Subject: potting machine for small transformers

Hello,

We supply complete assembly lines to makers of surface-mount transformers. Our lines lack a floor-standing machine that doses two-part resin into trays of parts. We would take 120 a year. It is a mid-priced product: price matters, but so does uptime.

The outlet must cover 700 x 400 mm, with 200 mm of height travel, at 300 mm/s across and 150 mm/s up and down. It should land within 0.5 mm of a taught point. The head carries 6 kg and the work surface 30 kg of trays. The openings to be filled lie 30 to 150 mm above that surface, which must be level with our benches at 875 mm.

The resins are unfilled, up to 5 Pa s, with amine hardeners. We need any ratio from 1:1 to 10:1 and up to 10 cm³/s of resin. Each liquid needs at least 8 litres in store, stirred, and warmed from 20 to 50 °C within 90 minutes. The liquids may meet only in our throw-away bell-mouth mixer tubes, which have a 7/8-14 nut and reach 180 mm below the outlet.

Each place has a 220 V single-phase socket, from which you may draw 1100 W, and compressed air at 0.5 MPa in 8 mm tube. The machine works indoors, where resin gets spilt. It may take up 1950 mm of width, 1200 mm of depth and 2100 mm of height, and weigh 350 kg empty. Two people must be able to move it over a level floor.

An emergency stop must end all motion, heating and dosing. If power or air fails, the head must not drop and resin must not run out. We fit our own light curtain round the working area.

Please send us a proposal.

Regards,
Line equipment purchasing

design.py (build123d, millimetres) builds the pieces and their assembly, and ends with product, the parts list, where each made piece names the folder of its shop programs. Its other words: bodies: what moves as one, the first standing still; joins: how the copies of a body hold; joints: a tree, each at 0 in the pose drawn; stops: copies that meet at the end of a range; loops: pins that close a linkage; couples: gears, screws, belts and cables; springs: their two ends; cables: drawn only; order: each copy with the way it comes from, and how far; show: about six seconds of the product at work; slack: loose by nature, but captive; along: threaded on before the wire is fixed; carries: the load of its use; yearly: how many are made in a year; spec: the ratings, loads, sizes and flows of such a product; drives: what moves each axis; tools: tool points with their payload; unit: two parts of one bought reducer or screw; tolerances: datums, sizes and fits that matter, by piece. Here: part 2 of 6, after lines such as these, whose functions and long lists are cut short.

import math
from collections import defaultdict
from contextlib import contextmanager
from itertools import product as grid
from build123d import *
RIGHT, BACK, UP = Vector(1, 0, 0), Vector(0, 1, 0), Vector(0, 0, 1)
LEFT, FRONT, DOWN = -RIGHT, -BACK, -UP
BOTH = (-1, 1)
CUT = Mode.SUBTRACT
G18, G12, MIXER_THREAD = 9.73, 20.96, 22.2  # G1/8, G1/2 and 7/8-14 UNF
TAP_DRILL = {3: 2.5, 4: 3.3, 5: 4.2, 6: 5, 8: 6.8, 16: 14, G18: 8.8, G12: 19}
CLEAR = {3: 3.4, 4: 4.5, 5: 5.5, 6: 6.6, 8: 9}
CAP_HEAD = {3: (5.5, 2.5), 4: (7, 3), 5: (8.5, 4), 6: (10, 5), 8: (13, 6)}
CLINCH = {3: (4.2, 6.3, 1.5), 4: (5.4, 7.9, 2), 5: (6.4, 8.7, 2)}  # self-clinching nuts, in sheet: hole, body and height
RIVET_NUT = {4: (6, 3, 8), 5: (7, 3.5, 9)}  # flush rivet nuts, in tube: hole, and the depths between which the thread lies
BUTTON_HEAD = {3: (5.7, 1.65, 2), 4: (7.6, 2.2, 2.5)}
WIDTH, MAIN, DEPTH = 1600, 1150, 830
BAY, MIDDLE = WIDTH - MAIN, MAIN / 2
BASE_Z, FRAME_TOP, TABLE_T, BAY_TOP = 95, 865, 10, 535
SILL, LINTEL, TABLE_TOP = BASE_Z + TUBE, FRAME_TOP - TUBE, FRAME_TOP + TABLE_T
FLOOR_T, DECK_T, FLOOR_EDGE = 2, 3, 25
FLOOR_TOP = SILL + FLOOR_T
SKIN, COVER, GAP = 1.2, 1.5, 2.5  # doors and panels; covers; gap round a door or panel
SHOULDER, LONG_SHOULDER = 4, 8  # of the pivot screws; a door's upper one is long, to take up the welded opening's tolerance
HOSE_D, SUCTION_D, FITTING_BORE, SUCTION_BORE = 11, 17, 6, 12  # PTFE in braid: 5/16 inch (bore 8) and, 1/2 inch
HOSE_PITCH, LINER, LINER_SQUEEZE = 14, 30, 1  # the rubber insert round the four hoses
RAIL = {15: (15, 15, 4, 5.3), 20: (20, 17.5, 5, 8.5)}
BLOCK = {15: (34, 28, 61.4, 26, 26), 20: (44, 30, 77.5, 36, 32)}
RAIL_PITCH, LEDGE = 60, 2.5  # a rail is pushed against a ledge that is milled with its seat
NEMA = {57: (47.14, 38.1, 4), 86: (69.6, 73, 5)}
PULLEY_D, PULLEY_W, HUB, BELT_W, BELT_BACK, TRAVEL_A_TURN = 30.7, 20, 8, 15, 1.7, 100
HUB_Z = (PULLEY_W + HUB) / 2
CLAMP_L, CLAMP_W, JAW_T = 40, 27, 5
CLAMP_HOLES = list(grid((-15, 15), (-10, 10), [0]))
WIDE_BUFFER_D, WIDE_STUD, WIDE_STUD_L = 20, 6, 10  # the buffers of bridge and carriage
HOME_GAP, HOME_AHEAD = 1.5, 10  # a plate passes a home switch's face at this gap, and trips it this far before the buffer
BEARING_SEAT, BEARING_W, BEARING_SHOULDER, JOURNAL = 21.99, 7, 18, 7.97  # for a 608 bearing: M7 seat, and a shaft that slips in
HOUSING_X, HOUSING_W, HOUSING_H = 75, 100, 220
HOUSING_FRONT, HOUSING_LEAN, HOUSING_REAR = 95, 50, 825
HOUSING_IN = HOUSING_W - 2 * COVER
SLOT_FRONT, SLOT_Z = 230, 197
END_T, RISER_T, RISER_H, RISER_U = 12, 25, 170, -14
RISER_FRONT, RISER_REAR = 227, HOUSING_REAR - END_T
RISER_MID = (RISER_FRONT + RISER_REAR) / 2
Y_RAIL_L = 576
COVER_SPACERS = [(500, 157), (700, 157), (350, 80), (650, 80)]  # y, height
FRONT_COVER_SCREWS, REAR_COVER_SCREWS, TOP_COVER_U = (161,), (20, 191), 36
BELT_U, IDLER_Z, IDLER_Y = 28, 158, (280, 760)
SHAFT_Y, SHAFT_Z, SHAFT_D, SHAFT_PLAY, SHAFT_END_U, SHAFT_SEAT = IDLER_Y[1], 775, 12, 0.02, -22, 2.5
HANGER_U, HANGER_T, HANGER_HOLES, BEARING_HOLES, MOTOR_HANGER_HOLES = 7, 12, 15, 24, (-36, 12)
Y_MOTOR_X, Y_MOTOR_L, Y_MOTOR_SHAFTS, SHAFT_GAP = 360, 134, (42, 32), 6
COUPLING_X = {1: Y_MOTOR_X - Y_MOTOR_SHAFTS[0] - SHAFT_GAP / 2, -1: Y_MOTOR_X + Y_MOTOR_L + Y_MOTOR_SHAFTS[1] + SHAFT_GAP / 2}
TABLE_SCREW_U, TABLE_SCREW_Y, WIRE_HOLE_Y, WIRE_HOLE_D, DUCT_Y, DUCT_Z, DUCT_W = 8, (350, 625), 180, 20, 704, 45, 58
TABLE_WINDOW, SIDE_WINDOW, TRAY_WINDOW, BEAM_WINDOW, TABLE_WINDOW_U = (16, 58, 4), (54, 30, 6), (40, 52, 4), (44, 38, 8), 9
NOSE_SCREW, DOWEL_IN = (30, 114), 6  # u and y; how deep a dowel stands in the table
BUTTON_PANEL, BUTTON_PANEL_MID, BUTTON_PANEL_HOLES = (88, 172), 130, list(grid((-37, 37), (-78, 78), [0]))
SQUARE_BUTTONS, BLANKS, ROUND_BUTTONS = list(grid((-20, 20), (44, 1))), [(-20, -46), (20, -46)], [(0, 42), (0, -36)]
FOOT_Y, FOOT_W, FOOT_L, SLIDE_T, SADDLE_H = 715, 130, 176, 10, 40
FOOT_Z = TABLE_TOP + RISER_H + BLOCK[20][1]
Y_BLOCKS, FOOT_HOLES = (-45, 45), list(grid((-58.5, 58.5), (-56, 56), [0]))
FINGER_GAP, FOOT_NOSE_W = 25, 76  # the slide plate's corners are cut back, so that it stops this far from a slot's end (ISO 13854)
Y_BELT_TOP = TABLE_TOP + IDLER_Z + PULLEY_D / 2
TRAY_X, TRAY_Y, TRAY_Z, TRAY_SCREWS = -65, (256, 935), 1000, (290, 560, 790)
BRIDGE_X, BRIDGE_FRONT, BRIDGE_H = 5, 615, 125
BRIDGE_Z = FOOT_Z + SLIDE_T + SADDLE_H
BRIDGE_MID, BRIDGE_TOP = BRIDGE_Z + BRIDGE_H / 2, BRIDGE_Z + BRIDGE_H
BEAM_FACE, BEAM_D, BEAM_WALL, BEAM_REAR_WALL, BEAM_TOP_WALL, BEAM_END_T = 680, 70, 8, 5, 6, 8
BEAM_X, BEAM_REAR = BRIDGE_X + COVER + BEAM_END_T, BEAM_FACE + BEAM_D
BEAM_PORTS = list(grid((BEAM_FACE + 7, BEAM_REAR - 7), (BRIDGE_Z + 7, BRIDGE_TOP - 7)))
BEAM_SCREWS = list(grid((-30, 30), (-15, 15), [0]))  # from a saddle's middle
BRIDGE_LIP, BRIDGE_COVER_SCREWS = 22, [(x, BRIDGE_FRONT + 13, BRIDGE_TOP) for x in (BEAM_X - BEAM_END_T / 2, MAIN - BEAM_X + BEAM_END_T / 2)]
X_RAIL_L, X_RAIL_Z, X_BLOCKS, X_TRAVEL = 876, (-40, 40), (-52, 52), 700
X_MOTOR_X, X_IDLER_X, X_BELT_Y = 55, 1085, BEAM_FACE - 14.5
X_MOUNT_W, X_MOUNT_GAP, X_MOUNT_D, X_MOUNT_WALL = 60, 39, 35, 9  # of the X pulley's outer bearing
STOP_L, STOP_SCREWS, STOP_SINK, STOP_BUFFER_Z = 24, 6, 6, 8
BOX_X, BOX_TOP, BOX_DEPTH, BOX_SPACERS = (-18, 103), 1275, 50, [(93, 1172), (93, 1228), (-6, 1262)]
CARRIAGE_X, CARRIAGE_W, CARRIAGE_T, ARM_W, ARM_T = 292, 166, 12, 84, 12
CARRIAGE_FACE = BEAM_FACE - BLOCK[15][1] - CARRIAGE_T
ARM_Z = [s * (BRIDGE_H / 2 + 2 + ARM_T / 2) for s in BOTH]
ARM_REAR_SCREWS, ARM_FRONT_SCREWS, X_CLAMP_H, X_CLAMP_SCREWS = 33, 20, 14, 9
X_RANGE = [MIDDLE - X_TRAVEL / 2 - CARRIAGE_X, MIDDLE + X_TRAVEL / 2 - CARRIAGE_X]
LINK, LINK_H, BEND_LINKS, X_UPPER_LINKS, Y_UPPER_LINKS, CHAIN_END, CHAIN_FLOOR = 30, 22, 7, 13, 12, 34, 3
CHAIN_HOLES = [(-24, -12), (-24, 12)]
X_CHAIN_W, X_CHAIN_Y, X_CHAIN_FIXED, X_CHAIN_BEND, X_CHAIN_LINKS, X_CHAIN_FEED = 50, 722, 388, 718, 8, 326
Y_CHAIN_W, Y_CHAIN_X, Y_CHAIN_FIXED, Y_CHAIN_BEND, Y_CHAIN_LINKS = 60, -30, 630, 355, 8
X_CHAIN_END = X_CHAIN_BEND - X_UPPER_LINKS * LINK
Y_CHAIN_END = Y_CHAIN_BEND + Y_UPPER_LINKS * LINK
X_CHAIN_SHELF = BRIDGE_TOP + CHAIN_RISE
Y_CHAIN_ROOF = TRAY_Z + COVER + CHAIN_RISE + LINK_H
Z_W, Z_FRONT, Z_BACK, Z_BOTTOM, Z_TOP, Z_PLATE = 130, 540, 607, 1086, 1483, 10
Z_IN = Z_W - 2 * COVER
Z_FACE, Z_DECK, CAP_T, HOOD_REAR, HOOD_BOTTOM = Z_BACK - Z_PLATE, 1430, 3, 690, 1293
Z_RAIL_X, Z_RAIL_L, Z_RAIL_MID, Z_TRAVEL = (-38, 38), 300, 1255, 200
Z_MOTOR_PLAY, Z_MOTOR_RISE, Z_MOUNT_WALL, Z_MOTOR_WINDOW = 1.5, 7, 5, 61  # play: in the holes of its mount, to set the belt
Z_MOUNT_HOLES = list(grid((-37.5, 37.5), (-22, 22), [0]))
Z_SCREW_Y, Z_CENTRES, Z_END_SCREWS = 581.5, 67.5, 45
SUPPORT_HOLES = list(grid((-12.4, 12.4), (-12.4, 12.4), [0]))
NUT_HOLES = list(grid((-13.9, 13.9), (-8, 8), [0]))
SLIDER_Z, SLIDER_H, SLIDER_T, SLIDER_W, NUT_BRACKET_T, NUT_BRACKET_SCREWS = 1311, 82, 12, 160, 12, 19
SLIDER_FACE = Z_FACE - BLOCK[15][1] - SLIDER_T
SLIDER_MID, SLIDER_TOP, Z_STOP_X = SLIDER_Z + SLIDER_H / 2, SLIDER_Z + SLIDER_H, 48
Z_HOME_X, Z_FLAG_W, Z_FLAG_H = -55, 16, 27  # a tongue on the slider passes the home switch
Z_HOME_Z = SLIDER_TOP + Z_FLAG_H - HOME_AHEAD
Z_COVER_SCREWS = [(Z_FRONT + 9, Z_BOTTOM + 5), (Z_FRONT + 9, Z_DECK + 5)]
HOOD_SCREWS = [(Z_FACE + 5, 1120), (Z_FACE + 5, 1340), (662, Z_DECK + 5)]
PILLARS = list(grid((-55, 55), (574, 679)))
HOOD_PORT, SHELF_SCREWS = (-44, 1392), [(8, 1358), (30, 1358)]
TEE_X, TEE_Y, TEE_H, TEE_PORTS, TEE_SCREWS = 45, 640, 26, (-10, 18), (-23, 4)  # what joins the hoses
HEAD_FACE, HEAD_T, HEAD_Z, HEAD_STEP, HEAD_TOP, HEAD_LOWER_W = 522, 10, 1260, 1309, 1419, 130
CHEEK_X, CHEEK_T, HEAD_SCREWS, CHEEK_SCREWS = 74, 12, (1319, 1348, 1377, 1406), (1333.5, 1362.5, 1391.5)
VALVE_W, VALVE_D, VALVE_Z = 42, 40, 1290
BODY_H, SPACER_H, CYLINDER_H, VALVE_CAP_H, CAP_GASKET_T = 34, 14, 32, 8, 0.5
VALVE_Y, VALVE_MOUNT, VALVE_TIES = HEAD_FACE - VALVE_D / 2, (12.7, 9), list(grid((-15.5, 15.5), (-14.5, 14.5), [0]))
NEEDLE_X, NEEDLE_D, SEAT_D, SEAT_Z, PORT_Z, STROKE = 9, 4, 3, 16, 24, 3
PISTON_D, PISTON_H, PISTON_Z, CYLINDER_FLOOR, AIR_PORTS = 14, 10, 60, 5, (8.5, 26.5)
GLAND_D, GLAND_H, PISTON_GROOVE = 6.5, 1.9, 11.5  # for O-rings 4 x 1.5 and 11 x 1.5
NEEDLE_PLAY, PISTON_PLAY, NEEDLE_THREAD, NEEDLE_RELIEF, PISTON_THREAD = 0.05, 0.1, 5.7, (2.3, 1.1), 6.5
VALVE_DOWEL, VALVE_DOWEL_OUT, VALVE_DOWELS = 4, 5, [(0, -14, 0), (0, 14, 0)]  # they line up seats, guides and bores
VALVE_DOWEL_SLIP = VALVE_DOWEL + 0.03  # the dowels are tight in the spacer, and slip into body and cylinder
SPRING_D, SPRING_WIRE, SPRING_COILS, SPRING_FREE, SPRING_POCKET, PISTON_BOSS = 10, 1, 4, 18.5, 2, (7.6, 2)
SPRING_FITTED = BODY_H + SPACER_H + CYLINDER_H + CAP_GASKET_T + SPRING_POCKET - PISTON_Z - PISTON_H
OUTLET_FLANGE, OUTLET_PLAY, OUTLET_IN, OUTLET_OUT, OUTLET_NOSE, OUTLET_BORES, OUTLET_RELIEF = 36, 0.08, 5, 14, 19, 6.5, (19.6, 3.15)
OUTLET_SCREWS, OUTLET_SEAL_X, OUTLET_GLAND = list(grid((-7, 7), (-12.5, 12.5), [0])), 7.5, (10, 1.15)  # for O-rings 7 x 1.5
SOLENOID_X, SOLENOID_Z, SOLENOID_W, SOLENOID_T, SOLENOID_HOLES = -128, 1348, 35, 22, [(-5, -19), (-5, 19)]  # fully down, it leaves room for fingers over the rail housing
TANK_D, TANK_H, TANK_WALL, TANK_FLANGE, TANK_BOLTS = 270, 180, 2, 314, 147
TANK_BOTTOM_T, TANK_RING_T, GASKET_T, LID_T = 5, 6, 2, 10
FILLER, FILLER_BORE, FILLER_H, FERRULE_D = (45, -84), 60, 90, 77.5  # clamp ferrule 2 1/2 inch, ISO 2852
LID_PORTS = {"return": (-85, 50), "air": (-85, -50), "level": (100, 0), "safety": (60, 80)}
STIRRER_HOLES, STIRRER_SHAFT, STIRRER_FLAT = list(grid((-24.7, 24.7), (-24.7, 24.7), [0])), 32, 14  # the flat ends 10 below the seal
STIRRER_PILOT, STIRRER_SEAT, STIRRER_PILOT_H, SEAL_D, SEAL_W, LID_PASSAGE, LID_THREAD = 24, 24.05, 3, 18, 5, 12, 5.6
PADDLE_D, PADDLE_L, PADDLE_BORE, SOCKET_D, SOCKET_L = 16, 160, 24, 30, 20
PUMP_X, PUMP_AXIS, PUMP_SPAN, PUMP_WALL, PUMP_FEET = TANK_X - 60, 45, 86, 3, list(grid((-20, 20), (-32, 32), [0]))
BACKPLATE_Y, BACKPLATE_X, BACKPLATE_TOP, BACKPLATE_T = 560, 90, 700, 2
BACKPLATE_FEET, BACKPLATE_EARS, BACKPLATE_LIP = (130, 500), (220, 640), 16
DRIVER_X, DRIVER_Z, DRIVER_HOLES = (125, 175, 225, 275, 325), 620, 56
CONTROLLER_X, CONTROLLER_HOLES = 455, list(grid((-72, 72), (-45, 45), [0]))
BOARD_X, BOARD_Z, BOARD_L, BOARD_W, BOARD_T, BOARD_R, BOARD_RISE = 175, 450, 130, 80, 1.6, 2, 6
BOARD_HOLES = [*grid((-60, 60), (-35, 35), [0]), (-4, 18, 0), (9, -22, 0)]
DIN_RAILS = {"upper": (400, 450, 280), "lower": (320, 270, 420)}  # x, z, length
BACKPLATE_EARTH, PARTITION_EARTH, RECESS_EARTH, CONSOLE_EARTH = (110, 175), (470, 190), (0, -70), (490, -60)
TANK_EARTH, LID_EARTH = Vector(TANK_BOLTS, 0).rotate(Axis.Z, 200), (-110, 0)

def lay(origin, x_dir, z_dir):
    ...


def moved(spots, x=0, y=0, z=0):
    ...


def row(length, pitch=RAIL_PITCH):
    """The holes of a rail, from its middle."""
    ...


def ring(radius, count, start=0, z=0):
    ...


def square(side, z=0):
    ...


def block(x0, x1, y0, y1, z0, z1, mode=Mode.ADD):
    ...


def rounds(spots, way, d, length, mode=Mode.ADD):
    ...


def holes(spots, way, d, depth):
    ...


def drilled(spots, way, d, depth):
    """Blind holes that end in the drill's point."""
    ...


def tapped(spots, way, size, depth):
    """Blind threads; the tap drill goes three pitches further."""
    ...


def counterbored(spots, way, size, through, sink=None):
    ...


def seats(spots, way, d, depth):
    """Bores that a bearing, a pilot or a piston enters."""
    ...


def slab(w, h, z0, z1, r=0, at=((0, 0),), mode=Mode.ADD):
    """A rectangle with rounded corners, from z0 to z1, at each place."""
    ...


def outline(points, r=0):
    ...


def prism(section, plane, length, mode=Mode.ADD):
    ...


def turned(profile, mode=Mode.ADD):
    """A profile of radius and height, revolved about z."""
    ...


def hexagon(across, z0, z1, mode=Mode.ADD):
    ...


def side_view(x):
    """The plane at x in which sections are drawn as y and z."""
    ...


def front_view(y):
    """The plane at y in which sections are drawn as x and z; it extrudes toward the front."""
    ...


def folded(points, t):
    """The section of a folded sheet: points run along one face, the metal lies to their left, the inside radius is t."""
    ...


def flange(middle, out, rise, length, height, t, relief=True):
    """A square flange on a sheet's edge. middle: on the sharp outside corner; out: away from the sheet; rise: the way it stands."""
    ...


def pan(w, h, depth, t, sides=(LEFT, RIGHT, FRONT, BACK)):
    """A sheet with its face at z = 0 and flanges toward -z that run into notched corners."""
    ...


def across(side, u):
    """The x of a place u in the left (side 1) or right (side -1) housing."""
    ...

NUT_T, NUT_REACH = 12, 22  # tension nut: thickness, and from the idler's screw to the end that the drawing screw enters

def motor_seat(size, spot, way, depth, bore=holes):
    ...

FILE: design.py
def make_motor_hanger():
    with BuildPart() as part:
        top = FRAME_TOP - SHAFT_Z
        prism(outline([(-48, -48), (48, -48), (48, 46), (24, 46), (24, top), (-48, top)]), Plane.XY, HANGER_T)
        fillet(part.edges().filter_by(Axis.Z).filter_by_position(Axis.Y, -50, 70), 10)
        motor_seat(86, (0, 0, HANGER_T), DOWN, HANGER_T, seats)
        tapped([(x, top, HANGER_T / 2) for x in MOTOR_HANGER_HOLES], FRONT, 6, 14)
    return part.part


def half_shaft(side):
    """From its outer end."""
    with BuildPart() as part:
        rounds([(0, 0, 0)], UP, SHAFT_D - SHAFT_PLAY, abs(COUPLING_X[side] - across(side, SHAFT_END_U)) - SHAFT_GAP / 2)
        drilled([(SHAFT_D / 2, 0, BELT_U + HUB_Z - SHAFT_END_U)], LEFT, 4.1, SHAFT_SEAT)
    return part.part


def make_left_shaft():
    return half_shaft(1)


def make_right_shaft():
    return half_shaft(-1)


def block_holes(size):
    along, crosswise = BLOCK[size][3:]
    return list(grid((-along / 2, along / 2), (-crosswise / 2, crosswise / 2)))


Y_BLOCK_HOLES = [(RISER_U + u, mid + y, 0) for mid in Y_BLOCKS for y, u in block_holes(20)]
Y_CLAMP_HOLES = [(BELT_U + u, y, 0) for y, u, _ in CLAMP_HOLES]


def make_slide_plate():
    """Sits on two blocks and comes out through the slots of both side covers; x is u."""
    with BuildPart() as part:
        wide, narrow, long, short = FOOT_W / 2, FOOT_NOSE_W / 2, FOOT_L / 2, FOOT_L / 2 - FINGER_GAP
        half = [(narrow, -long), (narrow, -short), (wide, -short), (wide, short), (narrow, short), (narrow, long)]
        prism(outline(half + [(-u, -y) for u, y in half], 2), Plane.XY, SLIDE_T)
        holes(Y_BLOCK_HOLES, UP, CLEAR[5], SLIDE_T)
        holes(Y_CLAMP_HOLES, UP, 3, SLIDE_T)
        holes(FOOT_HOLES, UP, 5, SLIDE_T)
    return part.part


def make_saddle():
    with BuildPart() as part:
        slab(FOOT_W, FOOT_L, 0, SADDLE_H, 2)
        block(-HOUSING_W / 2 - 2, HOUSING_W / 2 + 2, -FOOT_L / 2, FOOT_L / 2, 0, SADDLE_H / 2, CUT)
        counterbored(moved(FOOT_HOLES, z=SADDLE_H), DOWN, 5, SADDLE_H, 8)
        counterbored(moved(BEAM_SCREWS, z=SADDLE_H / 2), UP, 6, SADDLE_H / 2)
    return part.part


def belt_clamp(height):
    """Both ends of the belt lie in its groove, and a toothed jaw is screwed against them from below"""
    slab(CLAMP_L, CLAMP_W, 0, height)
    slab(CLAMP_L, BELT_W + 0.4, 0, BELT_BACK, mode=CUT)


def make_y_belt_clamp():
    with BuildPart() as part:
        belt_clamp(FOOT_Z - Y_BELT_TOP)
        holes(CLAMP_HOLES, UP, CLEAR[3], FOOT_Z - Y_BELT_TOP)
    return part.part


def make_x_belt_clamp():
    with BuildPart() as part:
        belt_clamp(X_CLAMP_H)
        tapped(CLAMP_HOLES, UP, 3, 8)
        tapped([(s * X_CLAMP_SCREWS, -CLAMP_W / 2, 8) for s in BOTH], BACK, 4, 10)
    return part.part


NOSE_ANGLE = math.degrees(math.atan(HOUSING_LEAN / HOUSING_H))
NOSE_FACE = lay((0, HOUSING_FRONT, 0), RIGHT, FRONT.rotate(Axis.X, -NOSE_ANGLE)) * Pos(0, BUTTON_PANEL_MID, 0)
END_PLATE_Y = (RISER_FRONT - END_T / 2, RISER_REAR + END_T / 2)
SIDE_COVER_SCREWS = [*COVER_SPACERS, *grid([END_PLATE_Y[0]], FRONT_COVER_SCREWS), *grid([END_PLATE_Y[1]], REAR_COVER_SCREWS)]


def make_top_cover():
    """Top and leaning front of a rail housing, between its side covers."""
    with BuildPart() as part:
        half = HOUSING_IN / 2 - 0.3
        section = [(HOUSING_REAR, HOUSING_H), (HOUSING_FRONT + HOUSING_LEAN, HOUSING_H), (HOUSING_FRONT, 0), (HOUSING_FRONT + 28, 0)]
        prism(folded(section, COVER), side_view(-half), 2 * half)
        for side in (LEFT, RIGHT):
            flange((side.X * half, RISER_MID, HOUSING_H), side, DOWN, Y_RAIL_L, 8, COVER)
        holes(grid((-TOP_COVER_U, TOP_COVER_U), END_PLATE_Y, [HOUSING_H]), DOWN, CLEAR[4], COVER)
        holes([(s * NOSE_SCREW[0], NOSE_SCREW[1], 0) for s in BOTH], UP, CLINCH[4][0], COVER)
        with BuildSketch(Plane(NOSE_FACE)):
            RectangleRounded(BUTTON_PANEL[0] - 20, BUTTON_PANEL[1] - 34, 4)
            with Locations(*BUTTON_PANEL_HOLES):
                Circle(CLINCH[3][0] / 2)
        extrude(amount=-COVER, mode=CUT)
    return part.part


def side_cover():
    """Drawn as y and height."""
    prism(outline([(HOUSING_FRONT, 0), (HOUSING_REAR, 0), (HOUSING_REAR, SLOT_Z), (SLOT_FRONT, SLOT_Z), (SLOT_FRONT, HOUSING_H),
                   (HOUSING_FRONT + HOUSING_LEAN, HOUSING_H)], 1.5), Plane.XY, COVER)
    holes([(y, z, 0) for y, z in SIDE_COVER_SCREWS], UP, CLEAR[4], COVER)


def make_side_cover():
    with BuildPart() as part:
        side_cover()
    return part.part


TRAY_SCREW_Z = TRAY_Z - 14


def make_chain_side_cover():
    with BuildPart() as part:
        side_cover()
        slab(*SIDE_WINDOW[:2], 0, COVER, SIDE_WINDOW[2], [(DUCT_Y, DUCT_Z)], CUT)
        holes([(y, TRAY_SCREW_Z - TABLE_TOP, 0) for y in TRAY_SCREWS], UP, CLINCH[3][0], COVER)
    return part.part


def button_panel():
    slab(*BUTTON_PANEL, 0, COVER, 2)
    holes(BUTTON_PANEL_HOLES, UP, CLEAR[3], COVER)


def make_left_button_panel():
    with BuildPart() as part:
        button_panel()
        holes([(*spot, 0) for spot in SQUARE_BUTTONS + BLANKS], UP, 16.4, COVER)
    return part.part


def make_right_button_panel():
    with BuildPart() as part:
        button_panel()
        holes([(*spot, 0) for spot in ROUND_BUTTONS], UP, 22.4, COVER)
    return part.part


WALL_X = HOUSING_X - HOUSING_W / 2  # the outside of the left housing
DUCT_X, DUCT_MID, LAMP_PORT_Z = -30, -6, 905


def make_chain_tray():
    with BuildPart() as part:
        front, rear = TRAY_Y
        block(TRAY_X, WALL_X, front, rear, 0, COVER)
        flange((TRAY_X, (front + rear) / 2, 0), LEFT, UP, rear - front, 8, COVER, relief=False)
        block(WALL_X - 4, WALL_X, HOUSING_REAR, rear, 0, COVER, CUT)
        flange((WALL_X, (front + HOUSING_REAR) / 2, COVER), RIGHT, DOWN, HOUSING_REAR - front, 24, COVER, relief=False)
        holes([(WALL_X, y, TRAY_SCREW_Z - TRAY_Z) for y in TRAY_SCREWS], LEFT, CLEAR[3], COVER)
        holes([(Y_CHAIN_X + x, Y_CHAIN_FIXED - along, 0) for along, x in CHAIN_HOLES], UP, CLEAR[3], COVER)
        slab(*TRAY_WINDOW[:2], 0, COVER, TRAY_WINDOW[2], [(DUCT_MID, DUCT_Y)], CUT)
    return part.part


def make_duct():
    """Takes the gantry's cables from the housing up to the tray."""
    with BuildPart() as part:
        near = WALL_X - 2 * COVER - 0.5
        section = [(near, DUCT_W / 2), (DUCT_X, DUCT_W / 2), (DUCT_X, -DUCT_W / 2), (near, -DUCT_W / 2)]
        prism(folded(section, COVER), Plane.XY.offset(TABLE_TOP + 1 - TRAY_Z), TRAY_Z - TABLE_TOP - 1)
        holes([(DUCT_X, 0, LAMP_PORT_Z - TRAY_Z)], RIGHT, 10, COVER)
    return part.part


def make_chain_hood():
    """Covers the fixed end of the Y chain."""
    with BuildPart() as part:
        left, right = TRAY_X + 3.2, WALL_X - 3.2
        prism(folded([(right, 0), (right, 29), (left, 29), (left, 0)], COVER), front_view(745), 100)
    return part.part


# ---------------------------------------------------------------- bridge and X axis

X_STOP_X = [MIDDLE + s * (X_RAIL_L + STOP_L) / 2 for s in BOTH]
X_STOP_Z = BRIDGE_MID + X_RAIL_Z[1]
X_CHAIN_PORT = (X_CHAIN_FEED, BEAM_FACE + BEAM_D / 2)
X_TENSION_Y = BEAM_FACE + BEAM_WALL + NUT_T / 2
X_HOME_X, X_HOME_HATCH = CARRIAGE_X + X_RANGE[0] - CARRIAGE_W / 2 + HOME_AHEAD, 44  # fingers reach the switch's plug through the hatch
X_LEDGE_Z = BRIDGE_MID + X_RAIL_Z[0] - RAIL[15][0] / 2


def beam_section():
    """A hollow extrusion with a boss for a screw in each corner and a ledge under the lower rail, drawn as y and z"""
    with BuildSketch() as room:
        with Locations((BEAM_FACE + BEAM_WALL, BRIDGE_Z + BEAM_WALL)):
            Rectangle(BEAM_D - BEAM_WALL - BEAM_REAR_WALL, BRIDGE_H - BEAM_WALL - BEAM_TOP_WALL, align=Align.MIN)
        with Locations(*BEAM_PORTS):
            Rectangle(12, 12, mode=CUT)
        fillet(room.vertices(), 1.5)
    with BuildSketch() as section:
        with Locations((BEAM_FACE + BEAM_D / 2, BRIDGE_MID)):
            RectangleRounded(BEAM_D, BRIDGE_H, 1)
        with Locations((BEAM_FACE, X_LEDGE_Z)):
            Rectangle(LEDGE, 4, align=Align.MAX)
        add(room.sketch, mode=CUT)
    return section.sketch


def make_beam():
    with BuildPart() as part:
        prism(beam_section(), side_view(BEAM_X), MAIN - 2 * BEAM_X)
        for x, way in ((BEAM_X, RIGHT), (MAIN - BEAM_X, LEFT)):
            tapped([(x, y, z) for y, z in BEAM_PORTS], way, 5, 12)
        holes([(MIDDLE + x, BEAM_FACE, BRIDGE_MID + z) for x in row(X_RAIL_L) for z in X_RAIL_Z], BACK, 4, BEAM_WALL)
        holes([(x + s * STOP_SCREWS, BEAM_FACE, X_STOP_Z) for x in X_STOP_X for s in BOTH], BACK, 4, BEAM_WALL)
        motor_seat(57, (X_MOTOR_X, BEAM_FACE, BRIDGE_MID), BACK, BEAM_WALL)
        with BuildSketch(front_view(BEAM_FACE)):
            with Locations((X_IDLER_X, BRIDGE_MID)):
                SlotCenterToCenter(8, CLEAR[8])
        extrude(amount=-BEAM_WALL, mode=CUT)
        with BuildSketch(front_view(BEAM_REAR)):
            with Locations((X_MOTOR_X, BRIDGE_MID + 7)):
                RectangleRounded(63, 78, 5.5)
        extrude(amount=BEAM_REAR_WALL, mode=CUT)
        holes([(x, BEAM_REAR, z) for x, z in BOX_SPACERS[:2]], FRONT, 4, BEAM_REAR_WALL)
        holes([spot for side in BOTH for spot in moved(BEAM_SCREWS, across(side, 0), FOOT_Y, BRIDGE_Z)], UP, 6, BEAM_WALL)
        slab(*BEAM_WINDOW[:2], BRIDGE_TOP - BEAM_TOP_WALL, BRIDGE_TOP, BEAM_WINDOW[2], [X_CHAIN_PORT], CUT)
        holes([(X_CHAIN_FIXED + along, X_CHAIN_Y + y, BRIDGE_TOP) for along, y in CHAIN_HOLES], DOWN, 3, BEAM_TOP_WALL)
        holes([(X_HOME_X, BEAM_FACE, BRIDGE_MID)], BACK, 8, BEAM_WALL)  # M8 x 1
        holes([(X_HOME_X, BEAM_REAR, BRIDGE_MID)], FRONT, X_HOME_HATCH, BEAM_REAR_WALL)
    return part.part


def make_beam_end():
    """Drawn as y and z; its front is a tongue for the cover."""
    with BuildPart() as part:
        front, step, low, high = BRIDGE_FRONT + COVER + 0.3, BRIDGE_FRONT + BRIDGE_LIP + 1, BRIDGE_Z + COVER + 0.7, BRIDGE_TOP - COVER
        prism(outline([(front, low), (step, low), (step + 4, BRIDGE_Z), (BEAM_REAR, BRIDGE_Z), (BEAM_REAR, BRIDGE_TOP), (step + 4, BRIDGE_TOP), (step, high), (front, high)], 2),
              Plane.XY, BEAM_END_T)
        holes([(y, z, 0) for y, z in [*BEAM_PORTS, (X_TENSION_Y, BRIDGE_MID)]], UP, CLEAR[5], BEAM_END_T)
        tapped([(BRIDGE_COVER_SCREWS[0][1], high, BEAM_END_T / 2)], FRONT, 4, 8)
    return part.part


def make_bridge_cover():
    """Open at its ends, so that it slides out sideways from behind the Z unit."""
    with BuildPart() as part:
        lip = BRIDGE_FRONT + BRIDGE_LIP
        section = [(lip, BRIDGE_TOP), (BRIDGE_FRONT, BRIDGE_TOP), (BRIDGE_FRONT, BRIDGE_Z), (lip, BRIDGE_Z)]
        prism(folded(section, COVER), side_view(BRIDGE_X), MAIN - 2 * BRIDGE_X)
        holes(BRIDGE_COVER_SCREWS, DOWN, CLEAR[4], COVER)
    return part.part


STOP_D = BEAM_FACE - CARRIAGE_FACE - CARRIAGE_T + WIDE_BUFFER_D


def make_x_stop():
    """Carries a buffer"""
    with BuildPart() as part:
        block(-STOP_L / 2, STOP_L / 2, -STOP_D, 0, -18, 18)
        counterbored([(s * STOP_SCREWS, -STOP_D, 0) for s in BOTH], BACK, 4, STOP_D, STOP_SINK)
        holes([(-STOP_L / 2, WIDE_BUFFER_D / 2 - STOP_D, STOP_BUFFER_Z)], RIGHT, WIDE_STUD, STOP_L)
    return part.part


def make_x_bearing_mount():
    """Straddles the X pulley and bears the motor's shaft beyond it."""
    with BuildPart() as part:
        slab(X_MOUNT_W, X_MOUNT_W, 0, X_MOUNT_D, 2)
        slab(X_MOUNT_W, X_MOUNT_GAP, 0, X_MOUNT_D - X_MOUNT_WALL, mode=CUT)
        seats([(0, 0, X_MOUNT_D)], DOWN, BEARING_SEAT, BEARING_W)
        holes([(0, 0, X_MOUNT_D)], DOWN, BEARING_SHOULDER, X_MOUNT_WALL)
        holes(square(NEMA[57][0]), UP, CLEAR[4], X_MOUNT_D)
    return part.part


def make_motor_box_plate():
    """Front wall of the X motor's box, with the arm that carries the Y chain's end."""
    with BuildPart() as part:
        (left, right), low, arm = BOX_X, Y_CHAIN_ROOF, Y_CHAIN_X - Y_CHAIN_W / 2 - 2
        wall = [(arm, low), (22, low), (22, 1235), (87, 1235), (87, low + 6), (right, low + 6), (right, BOX_TOP), (left, BOX_TOP), (left, low + 14), (arm, low + 14)]
        prism(outline(wall), front_view(BEAM_REAR + 2), 2)
        flange(((arm + 1) / 2, BEAM_REAR + 2, low), DOWN, FRONT, 1 - arm, 48, 2)
        holes([(x, BEAM_REAR, z) for x, z in BOX_SPACERS[:2]], BACK, CLEAR[4], 2)
        holes([(x, BEAM_REAR, z) for x, z in BOX_SPACERS[2:]], BACK, CLINCH[4][0], 2)
        holes([(Y_CHAIN_X + x, Y_CHAIN_END - along, low) for along, x in CHAIN_HOLES], UP, CLEAR[3], 2)
    return part.part


BOX_MID = Vector(sum(BOX_X) / 2, BEAM_REAR + 2 + BOX_DEPTH + COVER, (BOX_TOP + Y_CHAIN_ROOF) / 2)


def make_motor_box():
    with BuildPart() as part:
        pan(BOX_X[1] - BOX_X[0], BOX_TOP - Y_CHAIN_ROOF, BOX_DEPTH + COVER - 0.3, COVER, (LEFT, RIGHT, BACK))
        holes([(BOX_MID.X - x, z - BOX_MID.Z, 0) for x, z in BOX_SPACERS], DOWN, CLEAR[4], COVER)
    return part.part


X_BLOCK_HOLES = [(mid + x, 0, level + z) for mid in X_BLOCKS for level in X_RAIL_Z for x, z in block_holes(15)]
X_CLAMP_HOLES = [(s * X_CLAMP_SCREWS, 0, PULLEY_D / 2 + 8) for s in BOTH]


def make_carriage_plate():
    """Runs behind the bridge's cover"""
    with BuildPart() as part:
        wide, narrow, low, high = CARRIAGE_W / 2, ARM_W / 2, X_RAIL_Z[1] + 19, ARM_Z[1] + ARM_T / 2
        half = [(narrow, -high), (narrow, -low), (wide, -low), (wide, low), (narrow, low), (narrow, high)]
        prism(outline(half + [(-x, -z) for x, z in half], 5.5), front_view(CARRIAGE_T), CARRIAGE_T)
        counterbored(X_BLOCK_HOLES + X_CLAMP_HOLES, BACK, 4, CARRIAGE_T)
        holes(grid((-ARM_REAR_SCREWS, ARM_REAR_SCREWS), [0], ARM_Z), BACK, CLEAR[5], CARRIAGE_T)
    return part.part


def make_carriage_arm():
    """One reaches over the bridge's cover, one under it"""
    with BuildPart() as part:
        reach = CARRIAGE_FACE - Z_BACK
        block(-ARM_W / 2, ARM_W / 2, 0, reach, -ARM_T / 2, ARM_T / 2)
        tapped([(s * ARM_FRONT_SCREWS, 0, 0) for s in BOTH], BACK, 5, 14)
        tapped([(s * ARM_REAR_SCREWS, reach, 0) for s in BOTH], FRONT, 5, 15)
    return part.part


# ---------------------------------------------------------------- Z axis: x from the carriage's middle, y and z as in the machine

Z_ARM_SCREWS = [(s * ARM_FRONT_SCREWS, Z_FACE, BRIDGE_MID + z) for s in BOTH for z in ARM_Z]
Z_BLOCK_HOLES = [(mid + x, SLIDER_FACE, SLIDER_MID + z) for mid in Z_RAIL_X for z, x in block_holes(15)]
SLIDER_Y = SLIDER_FACE + SLIDER_T / 2


def edge_threads(spots):
    """M3 in both edges of a plate of the Z unit, for its covers."""
    for s in BOTH:
        tapped([(s * Z_IN / 2, y, z) for y, z in spots], LEFT * s, 3, 6)


def z_end_screws(z):
    return [(s * Z_END_SCREWS, Z_FACE + Z_PLATE / 2, z) for s in BOTH]


def make_z_base():
    with BuildPart() as part:
        block(-Z_IN / 2, Z_IN / 2, Z_FACE, Z_BACK, Z_BOTTOM + Z_PLATE, Z_DECK)
        holes([(x, Z_FACE, Z_RAIL_MID + z) for x in Z_RAIL_X for z in row(Z_RAIL_L)], BACK, 4, Z_PLATE)
        counterbored(Z_ARM_SCREWS, BACK, 5, Z_PLATE)
        holes(moved(X_CLAMP_HOLES, 0, Z_FACE, BRIDGE_MID), BACK, 9, Z_PLATE)  # a key reaches the X belt clamp's screws through these
        holes([(Z_HOME_X, Z_FACE, Z_HOME_Z)], BACK, 8, Z_PLATE)  # M8 x 1
        tapped(z_end_screws(Z_BOTTOM + Z_PLATE), UP, 5, 12)
        tapped(z_end_screws(Z_DECK), DOWN, 5, 12)
        edge_threads(HOOD_SCREWS[:2])
    return part.part


def make_z_bottom_plate():
    with BuildPart() as part:
        top = Z_BOTTOM + Z_PLATE
        block(-Z_IN / 2, Z_IN / 2, Z_FRONT + 3.5, Z_BACK, Z_BOTTOM, top)
        seats([(0, Z_SCREW_Y, top)], DOWN, BEARING_SEAT, BEARING_W)
        holes([(0, Z_SCREW_Y, top)], DOWN, BEARING_SHOULDER, Z_PLATE)
        holes(z_end_screws(top), DOWN, CLEAR[5], Z_PLATE)
        holes([(Z_STOP_X, SLIDER_Y, top)], DOWN, 4, Z_PLATE)
        edge_threads(Z_COVER_SCREWS[:1])
    return part.part


def make_z_top_plate():
    with BuildPart() as part:
        block(-Z_IN / 2, Z_IN / 2, Z_FRONT + 3.5, HOOD_REAR - 4, Z_DECK, Z_DECK + Z_PLATE)
        seats([(0, Z_SCREW_Y, Z_DECK + Z_PLATE)], DOWN, 28.1, Z_PLATE)  # pilot of an FK8 support
        holes(moved(SUPPORT_HOLES, 0, Z_SCREW_Y, Z_DECK), UP, 3, Z_PLATE)
        slab(Z_MOTOR_WINDOW, Z_MOTOR_WINDOW, Z_DECK, Z_DECK + Z_PLATE, 5.5, [(0, Z_SCREW_Y + Z_CENTRES)], CUT)
        holes(moved(Z_MOUNT_HOLES, 0, Z_SCREW_Y + Z_CENTRES, Z_DECK), UP, 4, Z_PLATE)
        holes(z_end_screws(Z_DECK), UP, CLEAR[5], Z_PLATE)
        holes([(Z_STOP_X, SLIDER_Y, Z_DECK), *[(x, y, Z_DECK) for x, y in PILLARS]], UP, 4, Z_PLATE)
        edge_threads([Z_COVER_SCREWS[1], HOOD_SCREWS[2]])
    return part.part


def make_z_motor_mount():
    """Lifts the motor's face to just under its pulley"""
    with BuildPart() as part:
        top = Z_MOTOR_RISE + Z_MOUNT_WALL
        slab(88, 60, 0, top, 2)
        slab(Z_MOTOR_WINDOW, 60, 0, Z_MOTOR_RISE, mode=CUT)
        motor_seat(57, (0, 0, Z_MOTOR_RISE), UP, Z_MOUNT_WALL, seats)
        holes(Z_MOUNT_HOLES, UP, CLEAR[4] + Z_MOTOR_PLAY, top)
    return part.part


def make_z_slider():
    with BuildPart() as part:
        block(-SLIDER_W / 2, SLIDER_W / 2, SLIDER_FACE, SLIDER_FACE + SLIDER_T, SLIDER_Z, SLIDER_TOP)
        block(Z_HOME_X - Z_FLAG_W / 2, Z_HOME_X + Z_FLAG_W / 2, SLIDER_FACE, SLIDER_FACE + SLIDER_T, SLIDER_TOP, SLIDER_TOP + Z_FLAG_H)
        fillet(part.edges().filter_by(Axis.Y).group_by(Axis.Z)[1].sort_by(Axis.X)[1:3], 5.5)
        counterbored(Z_BLOCK_HOLES, BACK, 4, SLIDER_T)
        holes(grid((-CHEEK_X, CHEEK_X), [SLIDER_FACE], CHEEK_SCREWS[:2]), BACK, CLEAR[4], SLIDER_T)
        tapped([(s * NUT_BRACKET_SCREWS, SLIDER_Y, SLIDER_TOP) for s in BOTH], DOWN, 4, 10)
    return part.part


def make_nut_bracket():
    with BuildPart() as part:
        block(-25, 25, SLIDER_FACE, Z_FACE - 1, 0, NUT_BRACKET_T)
        seats([(0, Z_SCREW_Y, NUT_BRACKET_T)], DOWN, 24.1, NUT_BRACKET_T)
        holes(moved(NUT_HOLES, y=Z_SCREW_Y), UP, 4, NUT_BRACKET_T)
        holes([(s * NUT_BRACKET_SCREWS, SLIDER_Y, 0) for s in BOTH], UP, CLEAR[4], NUT_BRACKET_T)
    return part.part


def make_cheek():
    with BuildPart() as part:
        block(-CHEEK_T / 2, CHEEK_T / 2, HEAD_FACE + HEAD_T, SLIDER_FACE, SLIDER_Z, SLIDER_TOP)
        tapped([(0, HEAD_FACE + HEAD_T, z) for z in HEAD_SCREWS[:3]], BACK, 4, 10)
        tapped([(0, SLIDER_FACE, z) for z in CHEEK_SCREWS[:2]], FRONT, 4, 10)
    return part.part


def make_head_plate():
    with BuildPart() as part:
        half = [(HEAD_LOWER_W / 2, HEAD_Z), (HEAD_LOWER_W / 2, HEAD_STEP), (SLIDER_W / 2, HEAD_STEP), (SLIDER_W / 2, HEAD_TOP)]
        with BuildSketch(front_view(HEAD_FACE)):
            add(outline(half + [(-x, z) for x, z in reversed(half)], 5.5))
            with Locations((0, 1367)):
                RectangleRounded(78, 50, 6, mode=CUT)
        extrude(amount=-HEAD_T)
        counterbored(list(grid((-CHEEK_X, CHEEK_X), [HEAD_FACE], HEAD_SCREWS)), BACK, 4, HEAD_T)
        holes(grid((-CHEEK_X, CHEEK_X), [HEAD_FACE], CHEEK_SCREWS), BACK, CLEAR[4], HEAD_T)
        holes([*grid((-30, 0, 30), [HEAD_FACE], [1270]), *grid((-30, 30), [HEAD_FACE], [1290])], BACK, 4, HEAD_T)
        holes([(s * VALVE_MOUNT[0], HEAD_FACE, VALVE_Z + VALVE_MOUNT[1]) for s in BOTH], BACK, CLEAR[4], HEAD_T)
    return part.part


def make_z_cover():
    with BuildPart() as part:
        half, lip = Z_W / 2, SLIDER_FACE - 2.5
        prism(folded([(-half, lip), (-half, Z_FRONT), (half, Z_FRONT), (half, lip)], COVER), Plane.XY.offset(Z_BOTTOM), Z_TOP - CAP_T - Z_BOTTOM)
        holes([(-half, y, z) for y, z in Z_COVER_SCREWS], RIGHT, CLEAR[3], Z_W)
    return part.part


def make_z_hood():
    """Covers the Z motor; its sides run down beside the base as the rear edges of the slider's slots."""
    with BuildPart() as part:
        half, edge = Z_W / 2, SLIDER_FACE + SLIDER_T + 3
        prism(folded([(half, edge), (half, HOOD_REAR), (-half, HOOD_REAR), (-half, edge)], COVER), Plane.XY.offset(Z_BOTTOM), Z_TOP - CAP_T - Z_BOTTOM)
        block(-half, half, Z_BACK + 1, HOOD_REAR, Z_BOTTOM, HOOD_BOTTOM, CUT)
        holes([(-half, y, z) for y, z in HOOD_SCREWS], RIGHT, CLEAR[3], Z_W)
        holes([(HOOD_PORT[0], HOOD_REAR, HOOD_PORT[1])], FRONT, 30, COVER)
        holes([(x, HOOD_REAR, z) for x, z in SHELF_SCREWS], FRONT, CLINCH[3][0], COVER)
    return part.part


def make_z_cap():
    with BuildPart() as part:
        slab(Z_W, HOOD_REAR - Z_FRONT, -CAP_T, 0, 3, [(0, (Z_FRONT + HOOD_REAR) / 2)])
        holes([(x, y, 0) for x, y in PILLARS], DOWN, CLEAR[4], CAP_T)
        holes([(s * TEE_X, TEE_Y + y, 0) for s in BOTH for y in TEE_SCREWS], DOWN, CLEAR[4], CAP_T)
    return part.part

def make_chain_shelf():
    """Carries the X chain's end behind the hood"""
    with BuildPart() as part:
        end = X_CHAIN_END - CARRIAGE_X
        section = [(X_CHAIN_Y + X_CHAIN_W / 2, X_CHAIN_SHELF), (HOOD_REAR, X_CHAIN_SHELF), (HOOD_REAR, 1350)]
        prism(folded(section, 2), side_view(end - CHAIN_END - 2), CHAIN_END + 4)
        holes([(x, HOOD_REAR, z) for x, z in SHELF_SCREWS], BACK, CLEAR[3], 2)
        holes([(end + along, X_CHAIN_Y + y, X_CHAIN_SHELF) for along, y in CHAIN_HOLES], DOWN, CLINCH[3][0], 2)
    return part.part


def make_tee_block():
    """Feed, return and the short hose to the needle meet here"""
    with BuildPart() as part:
        slab(20, 62, 0, TEE_H, 2)
        holes([(0, -31, 15)], BACK, G18, 8)
        drilled([(0, -31, 15)], BACK, TAP_DRILL[G18], 11)
        drilled([(0, -31, 15)], BACK, FITTING_BORE, 50)
        holes([(0, y, TEE_H) for y in TEE_PORTS], DOWN, G18, 7)
        drilled([(0, y, TEE_H) for y in TEE_PORTS], DOWN, TAP_DRILL[G18], 10)
        tapped([(0, y, 0) for y in TEE_SCREWS], UP, 4, 6)
    return part.part


def make_solenoid_bracket():
    """Drawn as x and z"""
    with BuildPart() as part:
        prism(outline([(SOLENOID_X - 17, 1323), (-CHEEK_X + 6, 1323), (-CHEEK_X + 6, 1386), (SOLENOID_X - 17, 1373)], 3), Plane.XY, 3)
        holes([(SOLENOID_X + SOLENOID_W / 2 + 14, SOLENOID_Z, 0)], UP, 15, 3)
        holes([(-CHEEK_X, z, 0) for z in CHEEK_SCREWS[:2]], UP, CLEAR[4], 3)
        holes([(SOLENOID_X + x, SOLENOID_Z + z, 0) for x, z in SOLENOID_HOLES], UP, 3, 3)
    return part.part


# ---------------------------------------------------------------- dispensing valve: z from the fluid body's underside

def needles(z):
    return [(s * NEEDLE_X, 0, z) for s in BOTH]


def outlet_seals(z):
    return [(s * OUTLET_SEAL_X, 0, z) for s in BOTH]


def make_valve_body():
    """The two liquids keep apart in it; each has a side port, a chamber, a seat and a way down to the outlet."""
    with BuildPart() as part:
        slab(VALVE_W, VALVE_D, 0, BODY_H, 1)
        holes(needles(BODY_H), DOWN, GLAND_D, GLAND_H)
        holes(needles(BODY_H), DOWN, 5.3, BODY_H - SEAT_Z)
        holes(needles(BODY_H), DOWN, SEAT_D, BODY_H - OUTLET_IN - 5)
        drilled(moved(VALVE_DOWELS, z=BODY_H), DOWN, VALVE_DOWEL_SLIP, VALVE_DOWEL_OUT + 2)
        seats([(0, 0, 0)], UP, OUTLET_FLANGE, OUTLET_IN)
        holes(outlet_seals(OUTLET_IN), UP, *OUTLET_GLAND)
        holes(outlet_seals(OUTLET_IN), UP, 6.5, SEAT_Z - OUTLET_IN - 4)
        tapped(moved(OUTLET_SCREWS, z=OUTLET_IN), UP, 3, 6.5)
        for s in BOTH:
            holes([(s * VALVE_W / 2, 0, PORT_Z)], LEFT * s, G18, 6)
            drilled([(s * VALVE_W / 2, 0, PORT_Z)], LEFT * s, TAP_DRILL[G18], VALVE_W / 2 - NEEDLE_X + 3)
        tapped(moved(VALVE_TIES, z=BODY_H), DOWN, 4, 12)
        tapped([(s * VALVE_MOUNT[0], VALVE_D / 2, VALVE_MOUNT[1]) for s in BOTH], FRONT, 4, 7.5)
    return part.part


def make_valve_spacer():
    """Guides the needles and keeps their O-rings in; what leaks past one shows at a weep hole."""
    with BuildPart() as part:
        slab(VALVE_W, VALVE_D, 0, SPACER_H, 1)
        holes(needles(0), UP, NEEDLE_D, SPACER_H)
        holes(VALVE_DOWELS, UP, VALVE_DOWEL, SPACER_H)
        holes(VALVE_TIES, UP, CLEAR[4], SPACER_H)
        holes([(-VALVE_W / 2, 0, SPACER_H / 2)], RIGHT, 2.5, VALVE_W / 2 - NEEDLE_X)
        holes([(VALVE_W / 2, 0, SPACER_H / 2)], LEFT, 2.5, VALVE_W / 2 - NEEDLE_X)
    return part.part


def make_valve_cylinder():
    with BuildPart() as part:
        slab(VALVE_W, VALVE_D, 0, CYLINDER_H, 1)
        bore_top = AIR_PORTS[1] - 3  # wider above, so that the piston's ring clears the upper port on its way in
        holes(needles(CYLINDER_H), DOWN, PISTON_D + 1.5, CYLINDER_H - bore_top)
        seats(needles(bore_top), DOWN, PISTON_D, bore_top - CYLINDER_FLOOR)
        holes(needles(0), UP, NEEDLE_D + 0.2, CYLINDER_FLOOR)
        holes(needles(0), UP, GLAND_D, GLAND_H)
        holes(VALVE_DOWELS, UP, VALVE_DOWEL_SLIP, CYLINDER_H)  # through, so that they are reamed with the bores
        holes(VALVE_TIES, UP, CLEAR[4], CYLINDER_H)
        for s in BOTH:
            holes([(s * VALVE_W / 2, 0, z) for z in AIR_PORTS], LEFT * s, 5, 7)
    return part.part


def make_cap_gasket():
    with BuildPart() as part:
        slab(VALVE_W, VALVE_D, 0, CAP_GASKET_T, 1)
        holes(needles(0), UP, 12, CAP_GASKET_T)
        holes(VALVE_TIES, UP, CLEAR[4], CAP_GASKET_T)
    return part.part


def make_valve_cap():
    with BuildPart() as part:
        slab(VALVE_W, VALVE_D, 0, VALVE_CAP_H, 1)
        holes(needles(0), UP, 5, VALVE_CAP_H)
        holes(needles(0), UP, SPRING_D + 0.5, SPRING_POCKET)
        holes(VALVE_TIES, UP, CLEAR[4], VALVE_CAP_H)
    return part.part


def make_outlet():
    """7/8-14 thread and a 19 mm nose for a bell-mouth mixer tube; the streams leave side by side. It unscrews for cleaning."""
    with BuildPart() as part:
        spigot, thread, nose, end = (OUTLET_FLANGE - OUTLET_PLAY) / 2, MIXER_THREAD / 2, OUTLET_NOSE / 2, -OUTLET_OUT
        neck, relief = OUTLET_RELIEF[0] / 2, -OUTLET_RELIEF[1]
        turned([(0, end), (nose - 0.5, end), (nose, end + 0.5), (nose, end + 3), (thread, end + 4.6), (thread, relief), (neck, relief), (neck, 0),
                (spigot, 0), (spigot, OUTLET_IN - 0.6), (spigot - 0.3, OUTLET_IN), (0, OUTLET_IN)])
        holes([(s * OUTLET_BORES, 0, OUTLET_IN) for s in BOTH], DOWN, 4, OUTLET_IN + OUTLET_OUT)
        holes(OUTLET_SCREWS, UP, CLEAR[3], OUTLET_IN)
    return part.part


def make_needle():
    """Its 90 degree point closes on the edge of the seat."""
    with BuildPart() as part:
        r, tip, top = (NEEDLE_D - NEEDLE_PLAY) / 2, SEAT_Z - SEAT_D / 2, PISTON_Z + NEEDLE_THREAD
        neck, relief = NEEDLE_RELIEF[0] / 2, PISTON_Z + NEEDLE_RELIEF[1]
        turned([(0, tip + 0.5), (0.5, tip + 0.5), (r, tip + r), (r, PISTON_Z), (neck, PISTON_Z), (neck, relief), (1.5, relief),
                (1.5, top - 0.4), (1.1, top), (0, top)])
    return part.part


def make_piston():
    with BuildPart() as part:
        r, groove, low, high = (PISTON_D - PISTON_PLAY) / 2, PISTON_GROOVE / 2, PISTON_H / 2 - 1, PISTON_H / 2 + 1
        turned([(0, 0), (r - 0.4, 0), (r, 0.4), (r, low), (groove, low), (groove, high), (r, high), (r, PISTON_H - 0.4), (r - 0.4, PISTON_H), (0, PISTON_H)])
        rounds([(0, 0, PISTON_H)], UP, *PISTON_BOSS)  # centres the spring
        tapped([(0, 0, 0)], UP, 3, PISTON_THREAD)
    return part.part


def make_needle_spring():
    """Shuts the needle when the air fails."""
    with BuildPart() as part:
        rounds([(0, 0, 0)], UP, SPRING_D, SPRING_FITTED)
        holes([(0, 0, 0)], UP, SPRING_D - 2 * SPRING_WIRE, SPRING_FITTED)
    return part.part


# ---------------------------------------------------------------- tanks, pump brackets and electrics

LID_BOLTS = ring(TANK_BOLTS, 6, 30)


def make_tank_bottom():
    with BuildPart() as part:
        rounds([(0, 0, 0)], UP, TANK_FLANGE, TANK_BOTTOM_T)
        holes([(0, 0, 0)], UP, 20, TANK_BOTTOM_T)
        holes(ring(TANK_BOLTS, 4, 45), UP, 5, TANK_BOTTOM_T)
        holes([TANK_EARTH], UP, 4, TANK_BOTTOM_T)
    return part.part


def make_tank_shell():
    with BuildPart() as part:
        rounds([(0, 0, 0)], UP, TANK_D, TANK_H)
        holes([(0, 0, 0)], UP, TANK_D - 2 * TANK_WALL, TANK_H)
    return part.part


def flange_ring(t, bolt):
    with BuildPart() as part:
        rounds([(0, 0, 0)], UP, TANK_FLANGE, t)
        holes([(0, 0, 0)], UP, TANK_D - 2 * TANK_WALL, t)
        holes(LID_BOLTS, UP, bolt, t)
    return part.part


def make_tank_ring():
    return flange_ring(TANK_RING_T, 6)


def make_tank_gasket():
    return flange_ring(GASKET_T, CLEAR[6])


def make_tank_socket():
    with BuildPart() as part:
        r = SOCKET_D / 2
        turned([(G12 / 2, 0), (r, 0), (r, 1 - SOCKET_L), (r - 1, -SOCKET_L), (G12 / 2, -SOCKET_L)])  # G1/2
    return part.part


def make_tank_lid():
    """The seat of the shaft seal lies under that of the gearhead's pilot, which centres the shaft and keeps the seal in."""
    with BuildPart() as part:
        rounds([(0, 0, 0)], UP, TANK_FLANGE, LID_T)
        seats([(0, 0, LID_T)], DOWN, STIRRER_SEAT, STIRRER_PILOT_H)
        seats([(0, 0, LID_T - STIRRER_PILOT_H)], DOWN, SEAL_D, SEAL_W)
        holes([(0, 0, 0)], UP, LID_PASSAGE, LID_T)
        holes(LID_BOLTS, UP, CLEAR[6], LID_T)
        tapped(moved([*STIRRER_HOLES, LID_EARTH], z=LID_T), DOWN, 4, LID_THREAD)  # blind, since the tank is under air
        holes([(*spot, 0) for spot in LID_PORTS.values()], UP, G18, LID_T)
        holes([(*FILLER, 0)], UP, FILLER_BORE, LID_T)
    return part.part


def make_paddle_shaft():
    with BuildPart() as part:
        r = PADDLE_D / 2
        turned([(0, 0), (r - 0.5, 0), (r, -0.5), (r, 0.5 - PADDLE_L), (r - 0.5, -PADDLE_L), (0, -PADDLE_L)])
        drilled([(0, 0, 0)], DOWN, 8, PADDLE_BORE)
        holes([(r, 0, -10)], LEFT, 4, r - 2)
    return part.part


def make_paddle_blade():
    with BuildPart() as part:
        prism(outline([(0, 0), (68, 0), (68, 60), (48, 60), (48, 30), (0, 30)]), Plane.XY.offset(-1.5), 3)
        fillet(part.edges().filter_by(Axis.Z).filter_by_position(Axis.X, 1, 70), 5)
    return part.part


def make_pump_bracket():
    with BuildPart() as part:
        half = PUMP_SPAN / 2
        prism(folded([(-half, 80), (-half, 0), (half, 0), (half, 80)], PUMP_WALL), front_view(45), 90)
        motor_seat(57, (-half, 0, PUMP_AXIS), RIGHT, PUMP_SPAN)
        holes(PUMP_FEET, UP, CLEAR[5], PUMP_WALL)
    return part.part


def din_screws():
    return [(x + s * (length / 2 - 15), z) for x, z, length in DIN_RAILS.values() for s in BOTH]


BACKPLATE_NUTS = [*[(x, DRIVER_Z + s * DRIVER_HOLES) for x in DRIVER_X for s in BOTH], *din_screws(), *[(CONTROLLER_X + x, DRIVER_Z + z) for x, z, _ in CONTROLLER_HOLES]]


def make_backplate():
    with BuildPart() as part:
        t, right, back = BACKPLATE_T, MIDDLE - FLOOR_T / 2, BACKPLATE_Y + BACKPLATE_T
        block(BACKPLATE_X, right, BACKPLATE_Y, back, FLOOR_TOP, BACKPLATE_TOP)
        flange(((BACKPLATE_X + right - 30) / 2, back, FLOOR_TOP), DOWN, FRONT, right - 30 - BACKPLATE_X, 28, t)
        flange((right, back, (FLOOR_TOP + 40 + BACKPLATE_TOP) / 2), RIGHT, FRONT, BACKPLATE_TOP - FLOOR_TOP - 40, 28, t)
        holes([(x, BACKPLATE_Y - BACKPLATE_LIP, FLOOR_TOP) for x in BACKPLATE_FEET], UP, CLEAR[5], t)
        holes([(right, BACKPLATE_Y - BACKPLATE_LIP, z) for z in BACKPLATE_EARS], LEFT, CLEAR[5], t)
        holes([(x, BACKPLATE_Y, z) for x, z in BACKPLATE_NUTS], BACK, CLINCH[4][0], t)
        holes([(BACKPLATE_EARTH[0], BACKPLATE_Y, BACKPLATE_EARTH[1])], BACK, 4, t)
        holes([(BOARD_X + x, BACKPLATE_Y, BOARD_Z + z) for x, z, _ in BOARD_HOLES], BACK, 4.2, t)
    return part.part


def make_interface_board():
    with BuildPart() as part:
        slab(BOARD_L, BOARD_W, 0, BOARD_T, BOARD_R)
        holes(BOARD_HOLES, UP, 3.2, BOARD_T)
    return part.part


# ---------------------------------------------------------------- standard fasteners: the shank points to -z

ORIGIN = [(0, 0, 0)]


def shank(size, length, top=0):
    tip = 0.12 * size
    turned([(0, top), (size / 2, top), (size / 2, tip - length), (size / 2 - tip, -length), (0, -length)])


def make_cap_screw(size, length):
    head, socket = CAP_HEAD[size]
    with BuildPart() as part:
        shank(size, length)
        turned([(0, 0), (head / 2, 0), (head / 2, 0.9 * size), (head / 2 - 0.1 * size, size), (0, size)])
        hexagon(socket, 0.45 * size, size, CUT)
    return part.part


def make_button_screw(size, length):
    head, high, socket = BUTTON_HEAD[size]
    with BuildPart() as part:
        shank(size, length)
        with BuildSketch(Plane.XZ):
            with BuildLine():
                Polyline((0.2 * head, high), (0, high), (0, 0), (head / 2, 0), (head / 2, 0.15 * high))
                RadiusArc((head / 2, 0.15 * high), (0.2 * head, high), -0.6 * head)
            make_face()
        revolve(axis=Axis.Z)
        hexagon(socket, 0.4 * high, high, CUT)
    return part.part


def make_countersunk_screw():
    with BuildPart() as part:
        shank(6, 22)
        turned([(0, 0), (6.7, 0), (3, -3.7), (0, -3.7)])
        hexagon(4, -2.6, 0, CUT)
    return part.part


def make_set_screw(size, length):
    with BuildPart() as part:
        shank(size, length)
        hexagon(size / 2, -size / 2, 0, CUT)
    return part.part


def make_shoulder_screw(thread, shoulder=SHOULDER):
    with BuildPart() as part:
        top = shoulder + 4.5
        shank(5, thread)
        turned([(0, 0), (3, 0), (3, shoulder), (5, shoulder), (5, top - 0.5), (4.5, top), (0, top)])
        hexagon(3, top - 2.5, top, CUT)
    return part.part


def make_nut(size, across_flats, high):
    with BuildPart() as part:
        hexagon(across_flats, 0, high)
        holes(ORIGIN, UP, size, high)
    return part.part


def make_washer(bore, outside, high):
    with BuildPart() as part:
        rounds(ORIGIN, UP, outside, high)
        holes(ORIGIN, UP, bore, high)
    return part.part


def make_clinch_nut(size):
    hole, body, high = CLINCH[size]
    with BuildPart() as part:
        turned([(size / 2, -0.9), (hole / 2, -0.9), (hole / 2, 0), (body / 2, 0), (body / 2, high), (size / 2, high)])
    return part.part


def make_rivet_nut(size):
    """The bulge that setting raises behind the wall is left off"""
    hole, start, end = RIVET_NUT[size]
    with BuildPart() as part:
        turned([(size / 2 + 0.2, 0), (hole / 2, 0), (hole / 2, -end), (size / 2, -end), (size / 2, -start), (size / 2 + 0.2, -start)])
    return part.part


def make_earth_stud():
    with BuildPart() as part:
        turned([(0, 0), (2, 0), (2, 11.5), (1.55, 12), (0, 12)])
    return part.part


def make_earth_lug():
    with BuildPart() as part:
        rounds(ORIGIN, UP, 8, 0.8)
        block(-2, 2, 0, 9, 0, 0.8)
        rounds([(0, 8, 2.5)], BACK, 5, 8)
        holes(ORIGIN, UP, 4.3, 0.8)
    return part.part


def make_dowel(d, length):
    with BuildPart() as part:
        r, tip = d / 2, d / 10
        turned([(0, 0), (r - tip, 0), (r, tip), (r, length - tip), (r - tip, length), (0, length)])
    return part.part


def make_o_ring(bore):
    with BuildPart() as part:
        Torus((bore + 1.5) / 2, 1.5 / 2)
    return part.part


def make_hex_spacer(length):
    with BuildPart() as part:
        hexagon(7, 0, length)
        shank(4, 6)
        holes([(0, 0, length)], DOWN, 4, 10)
    return part.part


def make_buffer(length, d=10, stud=4, stud_length=6):
    with BuildPart() as part:
        turned([(0, 0), (d / 2, 0), (d / 2, length - 1), (d / 2 - 1, length), (0, length)])
        shank(stud, stud_length)
    return part.part


def make_gland():
    with BuildPart() as part:
        turned([(4.2, -8), (8, -8), (8, 5.5), (10.6, 5.5), (10.6, 19), (7.6, 25), (4.2, 25)])
        hexagon(19, 0, 3.5)
        holes(ORIGIN, UP, 8.4, 3.5)
    return part.part


def make_grommet(hole, t):
    """For a sheet that lies from z = 0 to -t."""
    r, lip = hole / 2, min(hole / 5, 3)
    with BuildPart() as part:
        turned([(r - lip / 2, 1.5), (r + lip, 1.5), (r + lip, 0), (r, 0), (r, -t), (r + lip, -t), (r + lip, -t - 1.5), (r - lip / 2, -t - 1.5)])
    return part.part


def make_blind_grommet(hole, t):
    with BuildPart() as part:
        add(make_grommet(hole, t))
        rounds(ORIGIN, UP, hole, 1.5)
    return part.part


HOSE_SEATS = moved(square(HOSE_PITCH), y=(LINER_SQUEEZE - LINER) / 2)
